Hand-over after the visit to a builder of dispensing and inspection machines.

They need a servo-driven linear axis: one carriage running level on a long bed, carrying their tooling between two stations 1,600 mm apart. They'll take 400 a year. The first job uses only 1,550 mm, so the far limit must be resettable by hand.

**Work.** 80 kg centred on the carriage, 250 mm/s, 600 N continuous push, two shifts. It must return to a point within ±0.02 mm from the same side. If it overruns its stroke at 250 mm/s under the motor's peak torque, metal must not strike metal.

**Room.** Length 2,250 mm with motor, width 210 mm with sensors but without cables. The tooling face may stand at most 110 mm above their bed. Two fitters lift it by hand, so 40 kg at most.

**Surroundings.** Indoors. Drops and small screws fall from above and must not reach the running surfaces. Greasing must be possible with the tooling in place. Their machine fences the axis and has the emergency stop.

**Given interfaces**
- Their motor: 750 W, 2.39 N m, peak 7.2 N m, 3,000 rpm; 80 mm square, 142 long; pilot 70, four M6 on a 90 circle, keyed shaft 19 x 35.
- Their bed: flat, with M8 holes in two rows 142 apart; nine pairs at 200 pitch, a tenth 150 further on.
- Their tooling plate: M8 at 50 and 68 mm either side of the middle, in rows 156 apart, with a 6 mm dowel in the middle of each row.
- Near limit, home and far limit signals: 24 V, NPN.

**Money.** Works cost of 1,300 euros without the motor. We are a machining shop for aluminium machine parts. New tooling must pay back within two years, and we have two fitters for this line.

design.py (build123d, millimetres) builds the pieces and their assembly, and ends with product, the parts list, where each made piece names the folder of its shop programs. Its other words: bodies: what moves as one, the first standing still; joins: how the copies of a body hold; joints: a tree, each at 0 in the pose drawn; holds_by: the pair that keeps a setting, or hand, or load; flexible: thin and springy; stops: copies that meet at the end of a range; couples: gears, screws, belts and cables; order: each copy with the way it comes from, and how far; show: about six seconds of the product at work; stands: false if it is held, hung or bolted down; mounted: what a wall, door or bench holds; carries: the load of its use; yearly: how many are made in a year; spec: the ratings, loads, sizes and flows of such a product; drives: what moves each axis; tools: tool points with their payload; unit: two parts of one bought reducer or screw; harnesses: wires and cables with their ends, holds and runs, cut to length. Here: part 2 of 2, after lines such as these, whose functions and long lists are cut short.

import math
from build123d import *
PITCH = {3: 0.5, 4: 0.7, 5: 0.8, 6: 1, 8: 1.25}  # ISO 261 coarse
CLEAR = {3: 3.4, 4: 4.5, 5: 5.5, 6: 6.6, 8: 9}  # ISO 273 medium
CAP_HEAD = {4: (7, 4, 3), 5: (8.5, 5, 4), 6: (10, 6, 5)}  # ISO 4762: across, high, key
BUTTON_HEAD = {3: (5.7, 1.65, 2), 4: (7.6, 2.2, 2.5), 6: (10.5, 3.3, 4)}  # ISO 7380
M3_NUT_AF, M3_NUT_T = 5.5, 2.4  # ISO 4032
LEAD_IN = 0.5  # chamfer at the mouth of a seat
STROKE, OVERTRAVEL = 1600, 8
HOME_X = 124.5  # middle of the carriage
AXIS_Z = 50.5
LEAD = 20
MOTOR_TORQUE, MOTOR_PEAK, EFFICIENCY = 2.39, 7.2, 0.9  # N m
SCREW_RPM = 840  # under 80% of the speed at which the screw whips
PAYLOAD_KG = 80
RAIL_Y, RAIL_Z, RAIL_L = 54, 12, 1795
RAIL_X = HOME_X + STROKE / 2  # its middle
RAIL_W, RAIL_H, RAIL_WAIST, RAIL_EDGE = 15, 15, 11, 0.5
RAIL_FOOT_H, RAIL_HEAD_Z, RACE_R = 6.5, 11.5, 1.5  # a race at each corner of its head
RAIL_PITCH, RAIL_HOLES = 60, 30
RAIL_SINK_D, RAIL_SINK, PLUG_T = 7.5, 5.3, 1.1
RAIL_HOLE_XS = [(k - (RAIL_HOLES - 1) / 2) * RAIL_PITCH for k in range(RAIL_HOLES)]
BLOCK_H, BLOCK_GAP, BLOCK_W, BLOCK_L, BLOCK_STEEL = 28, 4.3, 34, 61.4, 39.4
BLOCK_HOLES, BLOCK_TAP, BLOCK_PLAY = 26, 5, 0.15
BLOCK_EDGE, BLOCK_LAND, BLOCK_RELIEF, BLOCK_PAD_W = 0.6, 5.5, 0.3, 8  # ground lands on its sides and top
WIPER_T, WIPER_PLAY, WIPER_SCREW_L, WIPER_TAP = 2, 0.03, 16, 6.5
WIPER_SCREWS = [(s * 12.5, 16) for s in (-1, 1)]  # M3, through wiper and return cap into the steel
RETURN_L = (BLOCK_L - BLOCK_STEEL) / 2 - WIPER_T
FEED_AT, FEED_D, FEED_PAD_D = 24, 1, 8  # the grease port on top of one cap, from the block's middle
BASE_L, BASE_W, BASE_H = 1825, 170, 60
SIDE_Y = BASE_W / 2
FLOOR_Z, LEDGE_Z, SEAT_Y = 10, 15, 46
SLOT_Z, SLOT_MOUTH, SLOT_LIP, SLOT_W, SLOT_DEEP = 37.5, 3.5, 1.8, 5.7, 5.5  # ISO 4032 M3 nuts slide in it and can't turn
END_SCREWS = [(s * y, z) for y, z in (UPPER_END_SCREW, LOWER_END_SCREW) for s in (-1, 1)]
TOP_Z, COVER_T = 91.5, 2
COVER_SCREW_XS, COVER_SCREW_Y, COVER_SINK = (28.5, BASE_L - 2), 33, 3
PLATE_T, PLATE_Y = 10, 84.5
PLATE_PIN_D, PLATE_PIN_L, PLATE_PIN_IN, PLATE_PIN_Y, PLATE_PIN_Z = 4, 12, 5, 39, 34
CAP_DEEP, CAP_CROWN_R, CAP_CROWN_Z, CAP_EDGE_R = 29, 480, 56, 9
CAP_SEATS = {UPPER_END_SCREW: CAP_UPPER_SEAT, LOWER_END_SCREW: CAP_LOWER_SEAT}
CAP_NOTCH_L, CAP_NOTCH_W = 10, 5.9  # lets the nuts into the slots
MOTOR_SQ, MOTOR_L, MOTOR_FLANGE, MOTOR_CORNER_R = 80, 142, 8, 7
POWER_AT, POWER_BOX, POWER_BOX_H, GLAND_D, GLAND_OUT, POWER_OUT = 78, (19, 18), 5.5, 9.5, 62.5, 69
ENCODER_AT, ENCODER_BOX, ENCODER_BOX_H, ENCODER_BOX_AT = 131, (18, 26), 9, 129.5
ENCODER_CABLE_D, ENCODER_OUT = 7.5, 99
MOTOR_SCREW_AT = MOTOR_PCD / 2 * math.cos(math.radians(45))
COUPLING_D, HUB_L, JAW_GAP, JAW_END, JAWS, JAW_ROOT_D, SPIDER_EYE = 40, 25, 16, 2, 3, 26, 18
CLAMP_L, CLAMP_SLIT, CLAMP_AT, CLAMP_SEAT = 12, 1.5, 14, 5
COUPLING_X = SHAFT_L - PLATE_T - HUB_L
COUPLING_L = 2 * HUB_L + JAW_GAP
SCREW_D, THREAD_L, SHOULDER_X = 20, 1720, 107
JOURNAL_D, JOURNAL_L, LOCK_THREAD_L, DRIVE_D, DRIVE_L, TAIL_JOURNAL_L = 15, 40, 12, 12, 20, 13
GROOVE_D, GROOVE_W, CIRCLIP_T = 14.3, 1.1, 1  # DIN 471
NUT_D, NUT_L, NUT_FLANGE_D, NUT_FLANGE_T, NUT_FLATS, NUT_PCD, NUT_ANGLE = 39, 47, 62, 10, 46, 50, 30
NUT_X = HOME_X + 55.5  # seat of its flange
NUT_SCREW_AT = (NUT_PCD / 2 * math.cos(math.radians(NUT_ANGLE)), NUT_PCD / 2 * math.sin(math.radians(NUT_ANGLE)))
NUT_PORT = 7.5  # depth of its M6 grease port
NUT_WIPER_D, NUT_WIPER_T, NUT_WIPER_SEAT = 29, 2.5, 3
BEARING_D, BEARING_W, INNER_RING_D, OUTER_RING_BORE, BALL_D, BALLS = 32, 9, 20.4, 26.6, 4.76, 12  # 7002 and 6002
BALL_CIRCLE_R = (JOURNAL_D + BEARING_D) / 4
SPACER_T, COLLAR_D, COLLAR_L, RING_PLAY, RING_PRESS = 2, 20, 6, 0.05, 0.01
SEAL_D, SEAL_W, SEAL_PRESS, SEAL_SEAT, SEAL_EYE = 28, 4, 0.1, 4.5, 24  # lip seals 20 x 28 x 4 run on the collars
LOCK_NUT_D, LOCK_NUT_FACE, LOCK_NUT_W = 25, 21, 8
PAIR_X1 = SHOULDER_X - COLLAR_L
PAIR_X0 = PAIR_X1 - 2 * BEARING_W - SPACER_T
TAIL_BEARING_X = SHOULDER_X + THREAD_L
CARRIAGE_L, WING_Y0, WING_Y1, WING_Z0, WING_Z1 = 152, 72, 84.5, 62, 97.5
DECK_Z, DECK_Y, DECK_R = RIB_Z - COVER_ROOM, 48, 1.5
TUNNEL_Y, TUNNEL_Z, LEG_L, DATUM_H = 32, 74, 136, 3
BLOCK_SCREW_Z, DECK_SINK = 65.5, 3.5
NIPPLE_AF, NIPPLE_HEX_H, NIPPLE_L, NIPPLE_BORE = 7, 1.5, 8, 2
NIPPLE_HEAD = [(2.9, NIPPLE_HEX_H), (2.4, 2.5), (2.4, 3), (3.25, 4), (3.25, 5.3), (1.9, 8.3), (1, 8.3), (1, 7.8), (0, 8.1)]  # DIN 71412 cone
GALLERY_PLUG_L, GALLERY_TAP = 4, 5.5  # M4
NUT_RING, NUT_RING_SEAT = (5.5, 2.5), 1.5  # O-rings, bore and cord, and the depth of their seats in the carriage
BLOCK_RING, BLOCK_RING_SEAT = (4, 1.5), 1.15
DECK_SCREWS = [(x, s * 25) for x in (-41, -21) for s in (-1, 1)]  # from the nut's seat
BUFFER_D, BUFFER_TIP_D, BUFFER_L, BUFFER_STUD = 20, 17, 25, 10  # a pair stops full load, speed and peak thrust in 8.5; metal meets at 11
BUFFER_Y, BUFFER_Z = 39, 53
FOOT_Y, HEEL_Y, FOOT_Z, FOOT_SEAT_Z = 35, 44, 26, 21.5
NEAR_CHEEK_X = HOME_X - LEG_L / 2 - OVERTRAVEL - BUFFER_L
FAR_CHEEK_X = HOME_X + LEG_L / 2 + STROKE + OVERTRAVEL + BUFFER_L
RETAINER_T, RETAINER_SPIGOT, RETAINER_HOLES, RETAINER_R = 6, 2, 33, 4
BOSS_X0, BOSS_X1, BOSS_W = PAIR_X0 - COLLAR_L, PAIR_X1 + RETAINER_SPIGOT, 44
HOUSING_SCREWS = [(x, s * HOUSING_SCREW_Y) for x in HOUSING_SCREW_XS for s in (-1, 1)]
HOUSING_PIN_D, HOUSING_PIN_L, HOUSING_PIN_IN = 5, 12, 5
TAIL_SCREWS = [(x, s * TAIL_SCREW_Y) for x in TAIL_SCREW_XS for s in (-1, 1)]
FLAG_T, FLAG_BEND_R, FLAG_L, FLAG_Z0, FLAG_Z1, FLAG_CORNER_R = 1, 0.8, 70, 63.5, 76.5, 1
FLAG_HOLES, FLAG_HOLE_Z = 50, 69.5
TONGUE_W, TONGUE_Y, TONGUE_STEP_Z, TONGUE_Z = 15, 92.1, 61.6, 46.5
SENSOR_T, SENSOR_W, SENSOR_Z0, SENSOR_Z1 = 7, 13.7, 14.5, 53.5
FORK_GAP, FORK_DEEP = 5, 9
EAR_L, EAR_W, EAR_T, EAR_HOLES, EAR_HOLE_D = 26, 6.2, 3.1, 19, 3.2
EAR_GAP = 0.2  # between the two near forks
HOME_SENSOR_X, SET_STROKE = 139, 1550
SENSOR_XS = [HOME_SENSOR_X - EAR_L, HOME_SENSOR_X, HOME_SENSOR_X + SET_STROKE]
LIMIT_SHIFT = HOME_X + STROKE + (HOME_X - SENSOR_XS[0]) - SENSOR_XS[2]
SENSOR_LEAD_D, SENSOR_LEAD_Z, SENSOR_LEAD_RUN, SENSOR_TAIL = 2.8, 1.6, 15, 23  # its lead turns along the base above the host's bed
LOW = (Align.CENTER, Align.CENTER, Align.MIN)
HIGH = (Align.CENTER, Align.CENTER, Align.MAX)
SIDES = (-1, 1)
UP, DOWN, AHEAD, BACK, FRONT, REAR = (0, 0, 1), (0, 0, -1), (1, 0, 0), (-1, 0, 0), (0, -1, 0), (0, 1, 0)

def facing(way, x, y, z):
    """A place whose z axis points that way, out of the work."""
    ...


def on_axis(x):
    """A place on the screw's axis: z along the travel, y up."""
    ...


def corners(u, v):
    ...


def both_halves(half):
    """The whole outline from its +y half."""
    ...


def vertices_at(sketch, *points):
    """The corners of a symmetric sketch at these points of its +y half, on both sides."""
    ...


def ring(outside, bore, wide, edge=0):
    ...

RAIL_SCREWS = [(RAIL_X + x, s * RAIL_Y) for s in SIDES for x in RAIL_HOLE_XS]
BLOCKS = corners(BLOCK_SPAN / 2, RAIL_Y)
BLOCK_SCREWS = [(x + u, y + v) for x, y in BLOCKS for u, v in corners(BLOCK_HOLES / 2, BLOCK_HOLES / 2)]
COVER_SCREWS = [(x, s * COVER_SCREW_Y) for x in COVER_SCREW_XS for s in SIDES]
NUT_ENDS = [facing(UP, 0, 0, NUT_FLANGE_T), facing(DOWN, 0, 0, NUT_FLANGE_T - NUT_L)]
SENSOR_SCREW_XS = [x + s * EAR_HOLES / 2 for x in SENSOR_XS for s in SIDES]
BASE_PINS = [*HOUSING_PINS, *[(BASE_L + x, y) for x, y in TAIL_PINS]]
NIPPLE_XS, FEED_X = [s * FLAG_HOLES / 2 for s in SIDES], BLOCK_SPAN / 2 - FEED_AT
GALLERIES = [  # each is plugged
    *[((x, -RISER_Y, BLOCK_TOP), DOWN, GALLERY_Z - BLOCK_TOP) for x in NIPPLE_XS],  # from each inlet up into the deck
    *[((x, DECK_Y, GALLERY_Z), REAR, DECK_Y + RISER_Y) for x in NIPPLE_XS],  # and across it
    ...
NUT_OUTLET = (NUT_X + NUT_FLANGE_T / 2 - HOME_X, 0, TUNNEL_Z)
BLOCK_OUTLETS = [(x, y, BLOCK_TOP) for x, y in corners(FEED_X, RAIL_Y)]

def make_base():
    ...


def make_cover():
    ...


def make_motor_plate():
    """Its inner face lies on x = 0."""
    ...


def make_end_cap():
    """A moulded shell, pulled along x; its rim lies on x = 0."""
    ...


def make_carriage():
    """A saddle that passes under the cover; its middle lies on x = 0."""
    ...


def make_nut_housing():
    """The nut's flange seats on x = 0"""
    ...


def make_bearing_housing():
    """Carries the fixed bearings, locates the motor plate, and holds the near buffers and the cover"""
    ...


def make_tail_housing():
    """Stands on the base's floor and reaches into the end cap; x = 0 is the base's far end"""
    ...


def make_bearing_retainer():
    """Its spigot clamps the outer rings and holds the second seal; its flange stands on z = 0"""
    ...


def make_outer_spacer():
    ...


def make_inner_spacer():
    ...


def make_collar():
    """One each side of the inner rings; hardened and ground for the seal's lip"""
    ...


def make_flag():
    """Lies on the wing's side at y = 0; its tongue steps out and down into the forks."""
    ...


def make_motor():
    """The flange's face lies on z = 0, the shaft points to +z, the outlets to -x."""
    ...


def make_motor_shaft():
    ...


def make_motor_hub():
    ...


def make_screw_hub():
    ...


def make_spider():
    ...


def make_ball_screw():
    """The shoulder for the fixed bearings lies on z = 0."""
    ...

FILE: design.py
def make_ball_nut():
    """The flange seats on z = 0 and lies above it; the grease port looks to +y."""
    with BuildPart() as nut:
        with BuildSketch():
            Circle(NUT_FLANGE_D / 2)
            Rectangle(NUT_FLANGE_D + 1, NUT_FLATS, mode=Mode.INTERSECT)
            with Locations(*corners(*NUT_SCREW_AT)):
                Circle(CLEAR[5] / 2, mode=Mode.SUBTRACT)
        extrude(amount=NUT_FLANGE_T)
        Cylinder(NUT_D / 2 - 0.01, NUT_L - NUT_FLANGE_T, align=HIGH)  # g6
        chamfer(nut.edges().group_by(Axis.Z)[0], 0.8)
        Hole(SCREW_D / 2)
        with Locations(*NUT_ENDS):
            Hole(NUT_WIPER_D / 2, NUT_WIPER_SEAT)
        with Locations(facing((0, 1, 0), 0, NUT_FLATS / 2, NUT_FLANGE_T / 2)):
            CounterBoreHole(3 / 2, 6 / 2, NUT_PORT, NUT_FLATS / 2)
    return nut.part


def make_nut_wiper():
    """Keeps the grease in and the dust out; it lies a little under the nut's end, z = 0."""
    with BuildPart() as wiper:
        with Locations((0, 0, -NUT_WIPER_SEAT)):
            add(ring(NUT_WIPER_D, SCREW_D + 2 * WIPER_PLAY, NUT_WIPER_T, 0.3))
    return wiper.part


def make_fixed_outer_ring():
    """Angular contact: its back, with the high shoulder, lies on z = 0."""
    low = BALL_CIRCLE_R + 0.47 * BALL_D
    with BuildPart() as outer:
        with BuildSketch(Plane.XZ):
            Polygon((OUTER_RING_BORE / 2, 0), (BEARING_D / 2, 0), (BEARING_D / 2, BEARING_W), (low, BEARING_W), (low, BEARING_W / 2), (OUTER_RING_BORE / 2, BEARING_W / 2), align=None)
            with Locations((BALL_CIRCLE_R, BEARING_W / 2)):
                Circle(0.52 * BALL_D, mode=Mode.SUBTRACT)
        revolve(axis=Axis.Z)
        chamfer(outer.edges().filter_by(GeomType.CIRCLE).group_by(SortBy.RADIUS)[-1], 0.3)
    return outer.part


def make_inner_ring():
    """With its balls and cage."""
    with BuildPart() as inner:
        add(ring(INNER_RING_D, JOURNAL_D - RING_PRESS, BEARING_W, 0.3))
        with BuildSketch(Plane.XZ):
            with Locations((BALL_CIRCLE_R, BEARING_W / 2)):  # the cage
                Rectangle(1, BEARING_W - 2)
        revolve(axis=Axis.Z)
        with Locations((0, 0, BEARING_W / 2)):
            with PolarLocations(BALL_CIRCLE_R, BALLS, 180 / BALLS):
                Sphere(BALL_D / 2)
    return inner.part


def make_tail_outer_ring():
    """Deep groove, with a seal each side."""
    with BuildPart() as outer:
        add(ring(BEARING_D, OUTER_RING_BORE, BEARING_W, 0.3))
        with Locations((0, 0, BEARING_W / 2)):
            Torus(BALL_CIRCLE_R, 0.52 * BALL_D, mode=Mode.SUBTRACT)
        with BuildSketch(Plane.XY.offset(0.5), Plane.XY.offset(BEARING_W - 0.5)):
            Circle(OUTER_RING_BORE / 2 + 0.5)
            Circle(INNER_RING_D / 2 + 0.1, mode=Mode.SUBTRACT)
        extrude(amount=0.25, both=True)
    return outer.part


def make_shaft_seal():
    """A rubber-covered ring with one lip, as it sits on its collar; its air side lies on z = 0."""
    section = [(0.3, 0), (0.93, 0), (1, 0.1), (1, 0.9), (0.93, 1), (0.72, 1), (0.72, 0.28), (0.45, 0.28), (0.15, 0.9), (0, 0.75), (0, 0.65)]
    with BuildPart() as seal:
        with BuildSketch(Plane.XZ):
            Polygon(*[((COLLAR_D + out * (SEAL_D + SEAL_PRESS - COLLAR_D)) / 2, along * SEAL_W) for out, along in section], align=None)
        revolve(axis=Axis.Z)
    return seal.part


def make_lock_nut():
    """Its pressing face lies on z = 0."""
    with BuildPart() as nut:
        Cylinder(LOCK_NUT_D / 2, LOCK_NUT_W, align=LOW)
        chamfer(nut.edges().group_by(Axis.Z)[0], (LOCK_NUT_D - LOCK_NUT_FACE) / 2)
        Hole(JOURNAL_D / 2)
        with PolarLocations(LOCK_NUT_D / 2, 3, 30):  # for a hook spanner
            Box(4, 3, 3 * LOCK_NUT_W, mode=Mode.SUBTRACT)
        with Locations(*[Rot(0, 0, a) * facing(AHEAD, LOCK_NUT_D / 2, 0, 0.6 * LOCK_NUT_W) for a in (90, 210, 330)]):  # locking screws
            CounterBoreHole(1, 2, 1, 2)
    return nut.part


def make_circlip():
    inner = GROOVE_D / 2
    with BuildPart() as clip:
        with BuildSketch():
            with Locations((0, 0.45)):
                Circle(inner + 1.75)
            with Locations(*[(s * 3.35, -inner - 1) for s in SIDES]):  # lugs with holes for the pliers
                RectangleRounded(3.6, 4.4, 1)
                Circle(0.85, mode=Mode.SUBTRACT)
            Circle(inner, mode=Mode.SUBTRACT)
            Rectangle(3.3, GROOVE_D, align=(Align.CENTER, Align.MAX), mode=Mode.SUBTRACT)
        extrude(amount=CIRCLIP_T)
    return clip.part


def rail_section(play=0):
    side, waist = RAIL_W / 2, RAIL_WAIST / 2
    with BuildSketch(Plane.YZ) as section:
        Polygon(*both_halves([(side, 0), (side, RAIL_FOOT_H), (waist, RAIL_FOOT_H + side - waist), (waist, RAIL_HEAD_Z), (side, RAIL_HEAD_Z), (side, RAIL_H)]), align=None)
        chamfer(vertices_at(section, (side, 0)), RAIL_EDGE)
        fillet(vertices_at(section, (waist, RAIL_HEAD_Z)), RACE_R)
        with Locations(*[(s * side, RAIL_H) for s in SIDES]):
            Circle(RACE_R, mode=Mode.SUBTRACT)
        if play:
            offset(amount=play, kind=Kind.INTERSECTION)
    return section.sketch


def make_rail():
    with BuildPart() as rail:
        extrude(rail_section(), amount=RAIL_L / 2, both=True)
        with Locations(*[(x, 0, RAIL_H) for x in RAIL_HOLE_XS]):
            CounterBoreHole(CLEAR[4] / 2, RAIL_SINK_D / 2, RAIL_SINK)
    return rail.part


def make_guide_block():
    """Its steel body; the rail's underside is z = 0."""
    with BuildPart() as block:
        with BuildSketch(Plane.YZ) as section:
            with Locations((0, BLOCK_H)):
                Rectangle(BLOCK_W, BLOCK_LAND, align=(Align.CENTER, Align.MAX))
                Rectangle(BLOCK_W - 2 * BLOCK_RELIEF, BLOCK_H - BLOCK_GAP, align=(Align.CENTER, Align.MAX))
                Rectangle(BLOCK_W - 2 * BLOCK_PAD_W, 2 * BLOCK_RELIEF, mode=Mode.SUBTRACT)
            chamfer(vertices_at(section, (BLOCK_W / 2, BLOCK_H), (BLOCK_W / 2 - BLOCK_RELIEF, BLOCK_GAP)), BLOCK_EDGE)
        extrude(amount=BLOCK_STEEL / 2, both=True)
        extrude(rail_section(BLOCK_PLAY), amount=BLOCK_L, both=True, mode=Mode.SUBTRACT)
        with Locations((0, 0, BLOCK_H)):
            with GridLocations(BLOCK_HOLES, BLOCK_HOLES, 2, 2):
                Hole(4 / 2, BLOCK_TAP + 1)
        with Locations(*[facing((s, 0, 0), s * BLOCK_STEEL / 2, y, z) for s in SIDES for y, z in WIPER_SCREWS]):
            Hole(3 / 2, WIPER_TAP)
    return block.part


def block_end(long, inset, play):
    """A slice of a block from x = 0, so much smaller than its body, with the screws' holes."""
    with BuildPart() as end:
        with BuildSketch(Plane.YZ):
            with Locations((0, BLOCK_GAP)):
                RectangleRounded(BLOCK_W - 2 * inset, BLOCK_H - BLOCK_GAP - inset, 3 * BLOCK_EDGE, align=(Align.CENTER, Align.MIN))
        extrude(amount=long)
        extrude(rail_section(play), amount=BLOCK_L, both=True, mode=Mode.SUBTRACT)
        with Locations(*[facing(AHEAD, long, y, z) for y, z in WIPER_SCREWS]):
            Hole(CLEAR[3] / 2)
    return end.part


def make_return_cap():
    """Turns the balls from the races into the block's return bores."""
    return block_end(RETURN_L, BLOCK_EDGE, 2 * BLOCK_PLAY)


def make_feed_cap():
    """The return cap that takes grease from above, through a pad that is level with the block's top."""
    with BuildPart() as cap:
        add(make_return_cap())
        with Locations((FEED_AT - BLOCK_STEEL / 2, 0, BLOCK_H)):
            Cylinder(FEED_PAD_D / 2, BLOCK_EDGE, align=HIGH)
            Hole(FEED_D / 2)
    return cap.part


def make_block_wiper():
    """A rubber lip on a steel plate."""
    return block_end(WIPER_T, 2 * BLOCK_EDGE, WIPER_PLAY)


def make_wiper_screw():
    return make_screw("ISO7380", 3, WIPER_SCREW_L)


def make_rail_plug():
    with BuildPart() as plug:
        Cylinder(RAIL_SINK_D / 2 + 0.02, PLUG_T, align=HIGH)
    return plug.part


def make_grease_nipple():
    """Its thread is parallel, so that the hexagon seats and clamps the flag; a ball shuts its tip."""
    with BuildPart() as nipple:
        Cylinder(5 / 2, NIPPLE_L, align=HIGH)
        chamfer(nipple.edges().group_by(Axis.Z)[0], LEAD_IN)
        with BuildSketch():
            RegularPolygon(NIPPLE_AF / 2, 6, major_radius=False)
        extrude(amount=NIPPLE_HEX_H)
        with BuildSketch(Plane.XZ):
            Polygon((0, NIPPLE_HEX_H), *NIPPLE_HEAD, align=None)
        revolve(axis=Axis.Z)
        Cylinder(NIPPLE_BORE / 2, NIPPLE_L, align=HIGH, mode=Mode.SUBTRACT)
    return nipple.part


def make_gallery_plug():
    with BuildPart() as plug:
        Cylinder(4 / 2, GALLERY_PLUG_L, align=HIGH)
        chamfer(plug.edges().group_by(Axis.Z)[0], 0.6 * PITCH[4])
        with BuildSketch():
            RegularPolygon(2 / 2, 6, major_radius=False)
        extrude(amount=-1.5, mode=Mode.SUBTRACT)
    return plug.part


def make_o_ring(bore, cord):
    with BuildPart() as o_ring:
        Torus((bore + cord) / 2, cord / 2)
    return o_ring.part


def make_buffer():
    with BuildPart() as buffer:
        Cone(BUFFER_D / 2, BUFFER_TIP_D / 2, BUFFER_L, align=LOW)
        fillet(buffer.edges().group_by(Axis.Z)[-1], 1.5)
        Cylinder(6 / 2, BUFFER_STUD, align=HIGH)
    return buffer.part


def make_sensor():
    """A fork light barrier with two ears; its back lies on y = 0."""
    with BuildPart() as sensor:
        with Locations((0, -SENSOR_W / 2, SENSOR_Z0)):
            Box(SENSOR_T, SENSOR_W, SENSOR_Z1 - SENSOR_Z0, align=LOW)
        with Locations((0, SIDE_Y - TONGUE_Y, SENSOR_Z1)):
            Box(SENSOR_T, FORK_GAP, FORK_DEEP, align=HIGH, mode=Mode.SUBTRACT)
        with BuildSketch(Plane.XZ):
            with Locations((0, SLOT_Z)):
                SlotOverall(EAR_L - EAR_GAP, EAR_W)
                with GridLocations(EAR_HOLES, 0, 2, 1):
                    Circle(EAR_HOLE_D / 2, mode=Mode.SUBTRACT)
        extrude(amount=EAR_T)
    return sensor.part


def make_screw(standard, d, length):
    """A socket screw with a cap or a button head, which bears on z = 0."""
    across, high, key = (CAP_HEAD if standard == "ISO4762" else BUTTON_HEAD)[d]
    with BuildPart() as screw:
        if standard == "ISO4762":
            Cylinder(across / 2, high, align=LOW)
            chamfer(screw.edges().group_by(Axis.Z)[-1], d / 10)
        else:
            with BuildSketch(Plane.XZ):
                with BuildLine():
                    rim, crown = (across / 2, 0.15 * high), (0.62 * key, high)
                    Polyline(crown, (0, high), (0, 0), (across / 2, 0), rim)
                    RadiusArc(crown, rim, 0.55 * across)
                make_face()
            revolve(axis=Axis.Z)
        Cylinder(d / 2, length, align=HIGH)
        chamfer(screw.edges().group_by(Axis.Z)[0], 0.6 * PITCH[d])
        with BuildSketch(Plane.XY.offset(high)):
            RegularPolygon(key / 2, 6, major_radius=False)
        extrude(amount=-0.55 * high, mode=Mode.SUBTRACT)
    return screw.part


def make_slot_nut():
    with BuildPart() as nut:
        with BuildSketch():
            RegularPolygon(M3_NUT_AF / 2, 6, major_radius=False)
            Circle(3 / 2, mode=Mode.SUBTRACT)
        extrude(amount=M3_NUT_T)
    return nut.part


def make_dowel(d, length):
    with BuildPart() as pin:
        Cylinder(d / 2, length, align=LOW)
        chamfer(pin.edges().filter_by(GeomType.CIRCLE), d / 10)
    return pin.part


# Those that bear on metal are set with medium threadlocker, M4 to 3, M5 to 5.9 and M6 to 10 N m;
# those on the end cap and the sensors have a nylon patch instead, and are only nipped up.
# Grease nipples and gallery plugs are set with anaerobic thread sealant.
SCREWS = {
    "Rail screw": ("ISO4762", 4, 20),
    "Block screw": ("ISO4762", 4, 30),
    "Housing screw": ("ISO4762", 5, 20),
    "Retainer screw": ("ISO4762", 4, 16),
    "Flange screw": ("ISO4762", 5, 20),
    "Deck screw": ("ISO7380", 6, 16),
    "Clamp screw": ("ISO4762", 5, 16),
    "Motor screw": ("ISO4762", 6, 16),
    "End screw": ("ISO7380", 4, 20),
    "Cover screw": ("ISO7380", 4, 10),
    "Sensor screw": ("ISO7380", 3, 8),
}

if __name__ == "__main__":
    screw = {name: make_screw(*size) for name, size in SCREWS.items()}
    rail, block, plug, feed_cap = make_rail(), make_guide_block(), make_rail_plug(), make_feed_cap()
    return_cap, block_wiper, wiper_screw, nut_wiper = make_return_cap(), make_block_wiper(), make_wiper_screw(), make_nut_wiper()
    outer_ring, inner_ring, collar, seal = make_fixed_outer_ring(), make_inner_ring(), make_collar(), make_shaft_seal()
    buffer, sensor, slot_nut = make_buffer(), make_sensor(), make_slot_nut()
    nipple, gallery_plug, block_ring = make_grease_nipple(), make_gallery_plug(), make_o_ring(*BLOCK_RING)
    housing_pin, plate_pin = make_dowel(HOUSING_PIN_D, HOUSING_PIN_L), make_dowel(PLATE_PIN_D, PLATE_PIN_L)
    turned = Rot(0, 180, 0)
    block_places = [Location((HOME_X + x, y, RAIL_Z), (0, 0, 0 if x > 0 else 180)) for x, y in BLOCKS]  # feed caps inward
    block_ends = [place * Rot(0, 0, a) * Pos(BLOCK_STEEL / 2, 0, 0) for place in block_places for a in (0, 180)]
    pair_places = [on_axis(PAIR_X0 + BEARING_W) * turned, on_axis(PAIR_X1 - BEARING_W)]  # back to back
    hub_places = [on_axis(COUPLING_X), on_axis(COUPLING_X + COUPLING_L) * turned]
    assembly = Compound(children=[
        Location((0, 0, 0)) * make_base(),  # Base-1
        Location((0, 0, 0)) * make_cover(),  # Cover-1
        Location((0, 0, 0)) * make_motor_plate(),  # Motor plate-1
        Location((BASE_L, 0, 0)) * make_end_cap(),  # End cap-1
        Location((0, 0, 0)) * make_bearing_housing(),  # Bearing housing-1
        Location((BASE_L, 0, 0)) * make_tail_housing(),  # Tail housing-1
        *[Location((RAIL_X, s * RAIL_Y, RAIL_Z)) * rail for s in SIDES],  # Rail
        *[Location((x, y, RAIL_Z + RAIL_H - RAIL_SINK)) * screw["Rail screw"] for x, y in RAIL_SCREWS],  # Rail screw
        *[Location((x, y, RAIL_Z + RAIL_H)) * plug for x, y in RAIL_SCREWS],  # Rail plug
        *[Location((x, y, FLOOR_Z - HOUSING_PIN_IN)) * housing_pin for x, y in BASE_PINS],  # Housing dowel
        *[facing(AHEAD, -PLATE_PIN_IN, s * PLATE_PIN_Y, PLATE_PIN_Z) * plate_pin for s in SIDES],  # Plate dowel
        *[Location((x, y, FOOT_SEAT_Z)) * screw["Housing screw"] for x, y in HOUSING_SCREWS],  # Housing screw
        *[Location((BASE_L + x, y, FOOT_SEAT_Z)) * screw["Housing screw"] for x, y in TAIL_SCREWS],  # Housing screw
        *[facing(AHEAD, NEAR_CHEEK_X, s * BUFFER_Y, BUFFER_Z) * buffer for s in SIDES],  # Buffer
        *[facing(BACK, FAR_CHEEK_X, s * BUFFER_Y, BUFFER_Z) * buffer for s in SIDES],  # Buffer
        *[facing(BACK, -PLATE_T, y, z) * screw["End screw"] for y, z in END_SCREWS],  # End screw
        *[facing(AHEAD, BASE_L + CAP_SEATS[abs(y), z], y, z) * screw["End screw"] for y, z in END_SCREWS],  # End screw
        *[Location((x, y, TOP_Z - COVER_SINK)) * screw["Cover screw"] for x, y in COVER_SCREWS],  # Cover screw
        on_axis(-PLATE_T) * make_motor(),  # Motor-1
        on_axis(-PLATE_T) * make_motor_shaft(),  # Motor shaft-1
        *[on_axis(-PLATE_T - MOTOR_FLANGE) * Pos(u, v) * turned * screw["Motor screw"] for u, v in corners(MOTOR_SCREW_AT, MOTOR_SCREW_AT)],  # Motor screw
        hub_places[0] * make_motor_hub(),  # Motor hub-1
        on_axis(COUPLING_X + HUB_L + JAW_END) * make_spider(),  # Spider-1
        hub_places[1] * make_screw_hub(),  # Screw hub-1
        *[place * facing((0, 1, 0), CLAMP_AT, CLAMP_SEAT, CLAMP_L / 2) * screw["Clamp screw"] for place in hub_places],  # Clamp screw
        on_axis(SHOULDER_X) * make_ball_screw(),  # Ball screw-1
        *[place * outer_ring for place in pair_places],  # Fixed outer ring
        *[place * inner_ring for place in pair_places],  # Fixed inner ring
        on_axis(PAIR_X0 + BEARING_W) * make_outer_spacer(),  # Outer spacer-1
        on_axis(PAIR_X0 + BEARING_W) * make_inner_spacer(),  # Inner spacer-1
        *[on_axis(x) * collar for x in (PAIR_X0 - COLLAR_L, PAIR_X1)],  # Collar
        *[place * seal for place in (on_axis(PAIR_X0 - SEAL_SEAT), on_axis(PAIR_X1 + SEAL_SEAT) * turned)],  # Shaft seal
        on_axis(PAIR_X0 - COLLAR_L) * turned * make_lock_nut(),  # Lock nut-1
        on_axis(BOSS_X1) * make_bearing_retainer(),  # Bearing retainer-1
        *[on_axis(BOSS_X1 + RETAINER_T) * Pos(u, v) * screw["Retainer screw"] for u, v in corners(RETAINER_HOLES / 2, RETAINER_HOLES / 2)],  # Retainer screw
        on_axis(TAIL_BEARING_X) * make_tail_outer_ring(),  # Tail outer ring-1
        on_axis(TAIL_BEARING_X) * inner_ring,  # Tail inner ring-1
        on_axis(TAIL_BEARING_X + BEARING_W) * make_circlip(),  # Circlip-1
        Location((HOME_X, 0, 0)) * make_carriage(),  # Carriage-1
        *[place * block for place in block_places],  # Guide block
        *[place * return_cap for place in block_ends[::2]],  # Return cap
        *[place * feed_cap for place in block_ends[1::2]],  # Feed cap
        *[place * Pos(RETURN_L, 0, 0) * block_wiper for place in block_ends],  # Block wiper
        *[place * facing(AHEAD, RETURN_L + WIPER_T, y, z) * wiper_screw for place in block_ends for y, z in WIPER_SCREWS],  # Wiper screw
        *[Location((HOME_X + x, y, z + BLOCK_RING_SEAT / 2)) * block_ring for x, y, z in BLOCK_OUTLETS],  # Block O-ring
        *[Location((HOME_X + x, y, BLOCK_SCREW_Z)) * screw["Block screw"] for x, y in BLOCK_SCREWS],  # Block screw
        *[facing(way, HOME_X + x, y, z) * gallery_plug for (x, y, z), way, _ in GALLERIES],  # Gallery plug
        Location((NUT_X, 0, 0)) * make_nut_housing(),  # Nut housing-1
        *[Location((NUT_X + x, y, DECK_Z - DECK_SINK)) * screw["Deck screw"] for x, y in DECK_SCREWS],  # Deck screw
        on_axis(NUT_X) * make_ball_nut(),  # Ball nut-1
        *[on_axis(NUT_X) * end * nut_wiper for end in NUT_ENDS],  # Nut wiper
        *[on_axis(NUT_X + NUT_FLANGE_T) * Pos(u, v) * screw["Flange screw"] for u, v in corners(*NUT_SCREW_AT)],  # Flange screw
        Location((HOME_X + NUT_OUTLET[0], 0, (AXIS_Z + NUT_FLATS / 2 + TUNNEL_Z + NUT_RING_SEAT) / 2)) * make_o_ring(*NUT_RING),  # Nut O-ring-1
        Location((HOME_X, -WING_Y1, 0)) * make_flag(),  # Flag-1
        *[facing(FRONT, HOME_X + x, -WING_Y1 - FLAG_T, FLAG_HOLE_Z) * nipple for x in NIPPLE_XS],  # Grease nipple
        *[Location((x, -SIDE_Y, 0)) * sensor for x in SENSOR_XS],  # Sensor
        *[facing(FRONT, x, -SIDE_Y - EAR_T, SLOT_Z) * screw["Sensor screw"] for x in SENSOR_SCREW_XS],  # Sensor screw
        *[Location((x, SLOT_LIP - SIDE_Y, SLOT_Z), (-90, 0, 0)) * slot_nut for x in SENSOR_SCREW_XS],  # Slot nut
    ])


# ---- The product
def copies(name, last, first=1):
    return [f"{name}-{k}" for k in range(first, last + 1)]


def guide_blocks(last, first=1):
    """These blocks as they are sold, with a cap and a wiper screwed to each end."""
    parts = {"Guide block": 1, "Return cap": 1, "Feed cap": 1, "Block wiper": 2, "Wiper screw": 4}
    return [copy for name, each in parts.items() for copy in copies(name, each * last, each * (first - 1) + 1)]


def made(folder, material, finish):
    return {"folder": folder, "material": material, "finish": finish}


def bought(name, material, finish, grams, *threads):
    return {"bought": name, "material": material, "finish": finish, "grams": grams, **({"threads": list(threads)} if threads else {})}


def thread(male, d, start, end, pitch=None):
    return {"male": male, "d": d, "pitch": pitch or PITCH[d], "from": start, "to": end}


def put(names, way, travel):
    return {"put": [names] if isinstance(names, str) else names, "from": way, "travel": travel}


def flying_lead(name, on, at, out, end, onward, length, kind, d, cores):
    """A unit's own cable, as it is sold with it; it goes on to the user's cabinet, and only its first length is drawn"""
    return {"name": name,
            "ends": {"unit": {"on": on, "by": "lead", "at": at, "out": out},
                     "cabinet": {"by": "open", "at": end, "out": [-o for o in onward], "body": "far fork" if on in FAR_FORK else "frame"}},
            "runs": [["unit", length, "cabinet"]],
            "cables": [{"kind": kind, "d": d, "from": "unit", "to": "cabinet",
                        "cores": [[net, str(k), str(k), colour, amps] for k, (net, colour, amps) in enumerate(cores, 1)]}]}


ANODISED = "#e2e2dc anodised aluminium"
MOTOR = "AC servo motor 80 flange, 0.75 kW, 3000 rpm, 230 V"
GUIDE = f"profile rail and carriage 15, standard, {RAIL_L} long, 11.4 kN"
BALL_SCREW = f"ball screw and nut {SCREW_D} x {LEAD}, thread {THREAD_L} long, 11.1 kN"
COUPLING = "jaw coupling 19, 40 x 66, clamp hubs, bores 19 and 12, 17 N m"
ANGULAR = "angular contact bearing 7002, 15 x 32 x 9, 30 deg, P5, matched for light preload"
DEEP_GROOVE = "deep groove ball bearing 6002-2RS, 15 x 32 x 9"
THRUST_PER_NM = 2 * math.pi * EFFICIENCY / (LEAD / 1000)
CLAMP_THREAD = thread(False, 5, [CLAMP_AT, -CLAMP_SLIT / 2, CLAMP_L / 2], [CLAMP_AT, -CLAMP_AT, CLAMP_L / 2])
BRIGHT_SCREWS = ("End screw", "Cover screw", "Sensor screw", "Housing screw")
RAIL_SCREW_COUNT = len(RAIL_SCREWS)
BALL_NUT = ["Ball nut-1", *copies("Nut wiper", 2)]
GALLERY_PLUGS, O_RINGS = copies("Gallery plug", len(GALLERIES)), ["Nut O-ring-1", *copies("Block O-ring", 4)]
FAR_FORK = ["Sensor-3", *copies("Sensor screw", 6, 5), *copies("Slot nut", 6, 5)]
FORK_RANGE = [EAR_L - EAR_GAP - SET_STROKE, round(BASE_L + CAP_NOTCH_L - M3_NUT_AF / math.sqrt(3) - SENSOR_SCREW_XS[-1], 1)]  # from the home fork to the end of the cap's notch

product = {
    "name": "Ball screw linear module 170",
    "yearly": 400,
    "pieces": {
        "Base": made("base", "aluminium 6063-T6", ANODISED),
        "Cover": made("cover", "aluminium 6063-T6", ANODISED),
        "Motor plate": made("motor_plate", "aluminium 6061-T6", ANODISED),
        "End cap": made("end_cap", "ABS", "#858580 plastic"),
        "Carriage": made("carriage", "aluminium 6061-T6", ANODISED),
        "Nut housing": made("nut_housing", "aluminium 6061-T6", ANODISED),
        "Bearing housing": made("bearing_housing", "aluminium 6061-T6", ANODISED),
        "Tail housing": made("tail_housing", "aluminium 6061-T6", ANODISED),
        "Bearing retainer": made("bearing_retainer", "steel C45", "blackened steel"),
        "Outer spacer": made("outer_spacer", "steel C45", "ground steel"),
        "Inner spacer": made("inner_spacer", "steel C45", "ground steel"),
        "Collar": made("collar", "steel C45", "ground steel"),
        "Flag": made("flag", "steel DC01", "zinc steel"),
        "Motor": bought(MOTOR, "aluminium and steel", "black paint", 2600),
        "Motor shaft": bought(MOTOR, "steel C45", "steel", 312),
        "Motor hub": bought(COUPLING, "aluminium", "aluminium", 70, CLAMP_THREAD),
        "Screw hub": bought(COUPLING, "aluminium", "aluminium", 80, CLAMP_THREAD),
        "Spider": bought(COUPLING, "polyurethane rubber", "red plastic", 9.6),
        "Ball screw": bought(BALL_SCREW, "bearing steel", "bright steel", 3980,
                             thread(True, SCREW_D, [0, 0, 0], [0, 0, THREAD_L], LEAD),
                             thread(True, JOURNAL_D, [0, 0, -JOURNAL_L], [0, 0, LOCK_THREAD_L - JOURNAL_L], 1)),
        "Ball nut": bought(BALL_SCREW, "bearing steel", "grey steel", 382,
                           thread(False, SCREW_D, [0, 0, NUT_FLANGE_T - NUT_L + NUT_WIPER_SEAT], [0, 0, NUT_FLANGE_T - NUT_WIPER_SEAT], LEAD),
                           thread(False, 6, [0, NUT_FLATS / 2, NUT_FLANGE_T / 2], [0, NUT_FLATS / 2 - NUT_PORT, NUT_FLANGE_T / 2])),
        "Nut wiper": bought(BALL_SCREW, "acetal (POM)", "white plastic", 1.2),
        "Fixed outer ring": bought(ANGULAR, "bearing steel 100Cr6", "ground steel", 14),
        "Fixed inner ring": bought(ANGULAR, "bearing steel 100Cr6", "ground steel", 16),

        "Tail outer ring": bought(DEEP_GROOVE, "bearing steel 100Cr6", "ground steel", 15),
        "Tail inner ring": bought(DEEP_GROOVE, "bearing steel 100Cr6", "ground steel", 16),
        "Shaft seal": bought(f"rotary shaft seal {COLLAR_D} x {SEAL_D} x {SEAL_W}, one lip, no spring, nbr", "rubber NBR", "black rubber", 2.5),
        "Lock nut": bought("precision lock nut M15 x 1, 25 x 8, radial screws", "alloy steel 42CrMo4", "blackened steel", 19,
                           thread(False, JOURNAL_D, [0, 0, 0], [0, 0, LOCK_NUT_W], 1)),
        "Circlip": {**bought("shaft circlip DIN 471 15 x 1, groove 14.3 x 1.1", "spring steel", "blackened spring steel", 0.7), "flexible": True},
        "Rail": bought(GUIDE, "bearing steel", "ground steel", 2580),
        "Guide block": bought(GUIDE, "bearing steel", "ground steel", 160,
                              *[thread(False, 4, [x, y, BLOCK_H], [x, y, BLOCK_H - BLOCK_TAP]) for x, y in corners(BLOCK_HOLES / 2, BLOCK_HOLES / 2)],
                              *[thread(False, 3, [s * BLOCK_STEEL / 2, y, z], [s * (BLOCK_STEEL / 2 - WIPER_TAP), y, z]) for s in SIDES for y, z in WIPER_SCREWS]),
        "Return cap": bought(GUIDE, "acetal (POM)", "black plastic", 6),
        "Feed cap": bought(GUIDE, "acetal (POM)", "black plastic", 6),
        "Block wiper": bought(GUIDE, "steel and rubber NBR", "dark grey rubber", 2),
        "Wiper screw": bought(GUIDE, "steel", "blackened steel", 1, thread(True, 3, [0, 0, -WIPER_SCREW_L], [0, 0, 0])),
        "Rail plug": bought("hole cap for profile rail 15, 7.5 x 1.1", "acetal (POM)", "dark green plastic", 0.07),
        "Grease nipple": bought("cone grease nipple M5, straight, parallel thread", "zinc steel", "zinc steel", 2.6, thread(True, 5, [0, 0, -NIPPLE_L], [0, 0, 0])),
        "Gallery plug": {"bought": f"ISO4026 M4x{GALLERY_PLUG_L}"},
        "Nut O-ring": {"bought": "ORING {}x{}".format(*NUT_RING), "material": "rubber NBR"},
        "Block O-ring": {"bought": "ORING {}x{}".format(*BLOCK_RING), "material": "rubber NBR"},
        "Buffer": bought(f"rubber buffer with stud {BUFFER_D} x {BUFFER_L}, M6 x {BUFFER_STUD}, polyurethane 90 Shore A", "rubber PU", "light grey rubber", 14,
                         thread(True, 6, [0, 0, -BUFFER_STUD], [0, 0, 0])),
        "Sensor": bought("fork photoelectric sensor, gap 5, T shape, NPN 5 to 24 V 100 mA, with lead", "PBT", "#76766e plastic", 8),
        "Slot nut": {"bought": "ISO4032 M3"},
        "Housing dowel": {"bought": f"ISO2338 {HOUSING_PIN_D}x{HOUSING_PIN_L}"},
        "Plate dowel": {"bought": f"ISO2338 {PLATE_PIN_D}x{PLATE_PIN_L}"},
        **{name: {"bought": f"{standard} M{d}x{length}", "finish": "zinc steel" if name in BRIGHT_SCREWS else "blackened steel"}
           for name, (standard, d, length) in SCREWS.items()},
    },
    "bodies": {
        "frame": ["Base-1"],
        "carriage": ["Carriage-1", *guide_blocks(4), *copies("Block screw", 16), *GALLERY_PLUGS, *O_RINGS,
                     "Nut housing-1", *copies("Deck screw", 4), *BALL_NUT, *copies("Flange screw", 4), "Flag-1", *copies("Grease nipple", 2)],
        "rotor": ["Ball screw-1", *copies("Fixed inner ring", 2), "Inner spacer-1", *copies("Collar", 2), "Lock nut-1", "Tail inner ring-1", "Circlip-1",
                  "Screw hub-1", "Spider-1", "Motor hub-1", *copies("Clamp screw", 2), "Motor shaft-1"],
        "far fork": FAR_FORK,
    },
    "joins": [
        ["Screw hub-1", "Ball screw-1", "clamp"],
        ["Motor hub-1", "Motor shaft-1", "clamp"],
        *[[inner, "Ball screw-1", "press"] for inner in (*copies("Fixed inner ring", 2), "Tail inner ring-1")],  # the journals are ordered ground to k5
        ["Shaft seal-1", "Bearing housing-1", "press"],
        ["Shaft seal-2", "Bearing retainer-1", "press"],
        *[[pin, "Base-1", "press"] for pin in copies("Housing dowel", len(BASE_PINS))],  # dowels are m6 in H7: tapped in, and captive
        *[[pin, "Bearing housing-1", "press"] for pin in copies("Plate dowel", 2)],
        *[[f"Rail plug-{k + 1}", f"Rail-{k // RAIL_HOLES + 1}", "press"] for k in range(RAIL_SCREW_COUNT)],
    ],
    "joints": [
        {"name": "travel", "type": "slide", "on": "frame", "moves": "carriage", "at": [HOME_X, 0, AXIS_Z], "axis": AHEAD, "range": [-OVERTRAVEL, STROKE + OVERTRAVEL]},
        {"name": "screw", "type": "hinge", "on": "frame", "moves": "rotor", "at": [SHOULDER_X, 0, AXIS_Z], "axis": BACK},  # right-hand thread
        {"name": "limit setting", "type": "slide", "on": "frame", "moves": "far fork", "at": [SENSOR_XS[2], -SIDE_Y, SLOT_Z], "axis": AHEAD, "range": FORK_RANGE,
         "holds_by": ["Sensor-3", "Base-1"]},
    ],
    "stops": [  # a pair of buffers shares the blow at each end; one of each pair is named
        {"joint": "travel", "at": -OVERTRAVEL, "between": ["Carriage-1", "Buffer-1"]},
        {"joint": "travel", "at": STROKE + OVERTRAVEL, "between": ["Carriage-1", "Buffer-3"]},
        {"joint": "limit setting", "at": FORK_RANGE[0], "between": ["Sensor-3", "Sensor-2"]},
        {"joint": "limit setting", "at": FORK_RANGE[1], "between": ["Slot nut-6", "End cap-1"]},
    ],
    "couples": [{"follows": "screw", "drive": "travel", "ratio": 360 / LEAD, "between": ["Ball screw-1", "Ball nut-1"], "unit": True}],
    "drives": [{"joint": "travel", "by": ["Motor-1", "Motor shaft-1"], "rated": int(MOTOR_TORQUE * THRUST_PER_NM), "peak": int(MOTOR_PEAK * THRUST_PER_NM),
                "speed": SCREW_RPM * LEAD / 60, "brake": False}],
    "tools": [{"on": "Carriage-1", "at": [HOME_X, 0, WING_Z1], "payload_kg": PAYLOAD_KG}],
    "carries": [{"on": ["Carriage-1"], "newtons": round(PAYLOAD_KG * 9.81)}],
    "stands": False,
    "mounted": ["Base-1"],  # a part for building in: the slots beside the cover are open, and the host machine fences the carriage's way
    # Supplies, all from the user's cabinet, which stands apart and holds the breaker, the servo drive with its overload trip, and the emergency stop:
    #   230 V three-phase, 5 A, from the servo drive to the motor, by "Motor power", whose green-yellow core earths the motor's frame
    #   5 V, 0.2 A, from the servo drive to the encoder, by "Encoder"
    #   24 V, 35 mA each, to the forks, whose NPN outputs (100 mA) go to the drive's inputs, by "Near limit", "Home" and "Far limit"
    "harnesses": [
        flying_lead("Motor power", "Motor-1", [-PLATE_T - POWER_AT, -GLAND_OUT, AXIS_Z], FRONT, [-PLATE_T - POWER_AT, -POWER_OUT, AXIS_Z], FRONT,
                    POWER_OUT - GLAND_OUT, "4x0.75 screened cable", 6.5, [("U", "red", 5), ("V", "white", 5), ("W", "black", 5), ("PE", "green-yellow", 0)]),
        flying_lead("Encoder", "Motor-1", [-PLATE_T - ENCODER_AT, -MOTOR_SQ / 2 - ENCODER_BOX_H, AXIS_Z], FRONT, [-PLATE_T - ENCODER_AT, -ENCODER_OUT, AXIS_Z], FRONT,
                    ENCODER_OUT - MOTOR_SQ / 2 - ENCODER_BOX_H, "4x0.25 screened cable", ENCODER_CABLE_D,
                    [("+5V", "red", 0.2), ("GND", "black", 0.2), ("DATA+", "blue", 0.02), ("DATA-", "violet", 0.02)]),
        *[flying_lead(name, f"Sensor-{k}", [x, -SIDE_Y - SENSOR_W / 2, SENSOR_Z0], DOWN, [x - SENSOR_LEAD_RUN, -SIDE_Y - SENSOR_W / 2, SENSOR_LEAD_Z], BACK,
                      SENSOR_TAIL, "4x0.09 cable", SENSOR_LEAD_D,
                      [("+24V", "brown", 0.04), (f"L{k}", "pink", 0.01), (f"OUT{k}", "black", 0.1), ("0V", "blue", 0.14)])
          for k, (name, x) in enumerate(zip(("Near limit", "Home", "Far limit"), SENSOR_XS), 1)],
    ],
    "order": [
        {"put": ["Base-1"]},
        put(copies("Rail", 2), UP, 60),
        put(copies("Rail screw", RAIL_SCREW_COUNT), UP, 70),
        put(copies("Rail plug", RAIL_SCREW_COUNT), UP, 50),
        put(guide_blocks(4, 3), BACK, 220),
        put(guide_blocks(2), BACK, 140),
        put(copies("Housing dowel", len(BASE_PINS)), UP, 70),
        {"group": "sealed housing", "steps": [{"put": ["Bearing housing-1"]}, put("Shaft seal-1", AHEAD, 35)]},
        {"group": "sealed retainer", "steps": [{"put": ["Bearing retainer-1"]}, put("Shaft seal-2", BACK, 15)]},
        {"group": "spindle", "steps": [
            {"put": ["Ball screw-1", *BALL_NUT]},
            put("Nut housing-1", BACK, 150),
            *[{"put": [name], "path": [[25, 0, 0], [0, side, 0]]} for name, (side, _) in zip(copies("Flange screw", 4), corners(40, 0))],
            put("Collar-2", BACK, 80),
            put("@sealed retainer", BACK, 80),
            put(["Fixed outer ring-2", "Fixed inner ring-2"], BACK, 80),
            put(["Outer spacer-1", "Inner spacer-1"], BACK, 80),
            put(["Fixed outer ring-1", "Fixed inner ring-1"], BACK, 80),
            put("@sealed housing", BACK, 80),
            *[{"put": [name], "path": [[17, 0, 0], [0, side, 0]]} for name, (side, _) in zip(copies("Retainer screw", 4), corners(40, 0))],
            put("Collar-1", BACK, 100),
            put("Lock nut-1", BACK, 100),
            put(["Screw hub-1", "Spider-1", "Motor hub-1"], BACK, 80),
            put("Clamp screw-2", UP, 60),
            put(["Tail outer ring-1", "Tail inner ring-1"], AHEAD, 30),
            put("Circlip-1", AHEAD, 20),
            put("Tail housing-1", AHEAD, 80),
        ]},
        put("@spindle", UP, 70),
        put(copies("Housing screw", 8), UP, 100),
        {"put": copies("Buffer", 2), "path": [[25, 0, 0], [0, 0, 60]]},
        {"put": copies("Buffer", 4, 3), "path": [[-25, 0, 0], [0, 0, 60]]},
        {"group": "plugged carriage", "steps": [
            {"put": ["Carriage-1"]},
            *[put(plug, way, 10) for plug, (_, way, _) in zip(GALLERY_PLUGS, GALLERIES)],
            put(O_RINGS, DOWN, 50),  # a dab of grease keeps them in their seats
        ]},
        put("@plugged carriage", UP, 70),
        put(copies("Block screw", 16), UP, 70),
        put(copies("Deck screw", 4), UP, 50),
        put(copies("Plate dowel", 2), BACK, 20),
        put("Motor plate-1", BACK, 20),
        put(copies("End screw", 4), BACK, 30),
        put(["Motor-1", "Motor shaft-1"], BACK, 50),
        *[{"put": [name], "path": [[-20, 0, 0], [0, y, z]]} for name, (y, z) in zip(copies("Motor screw", 4), corners(20, 20))],
        put("Clamp screw-1", UP, 70),
        put("End cap-1", AHEAD, 30),
        put(copies("End screw", 8, 5), AHEAD, 50),
        *[put(f"Slot nut-{k}", BACK, x + 170) for k, x in reversed(list(enumerate(SENSOR_SCREW_XS, 1)))],
        put("Flag-1", FRONT, 30),
        put(copies("Grease nipple", 2), FRONT, 30),
        *[put(name, FRONT, 30) for name in copies("Sensor", 3)],
        put(copies("Sensor screw", 6), FRONT, 30),
        put("Cover-1", UP, 40),
        put(copies("Cover screw", 4), UP, 30),
    ],
    "show": [
        {"move": {"limit setting": LIMIT_SHIFT}, "seconds": 0.5},
        {"move": {"travel": STROKE}, "seconds": 5.8, "steady": True},
        {"move": {"travel": STROKE - 150}, "seconds": 0.9},
    ],
    "spec": {
        "size": [MOTOR_L + PLATE_T + BASE_L + CAP_DEEP, BASE_W + SENSOR_W, WING_Z1],
        "grams": 32000,
        "volts": 230,
        "watts": 750,
        "mates": [["Motor plate-1", "servo 80 input", [-PLATE_T, 0, AXIS_Z], BACK], ["Motor hub-1", "keyed hub 19"],
                  ["Base-1", "rail bed 15"], ["Carriage-1", "square block 15 table"], ["Ball screw-1", "screw end 15"],
                  ["Bearing housing-1", "housing seat 7002"], ["Tail housing-1", "housing seat 6002"]],
        "work": [{"drive": "travel", "by": "motor", "out": "travel", "travel": STROKE, "newtons": 600, "rated": int(MOTOR_TORQUE * THRUST_PER_NM)}],
        "loads": [{"joint": "travel", "newtons": int(MOTOR_TORQUE * THRUST_PER_NM)}],
    },
}
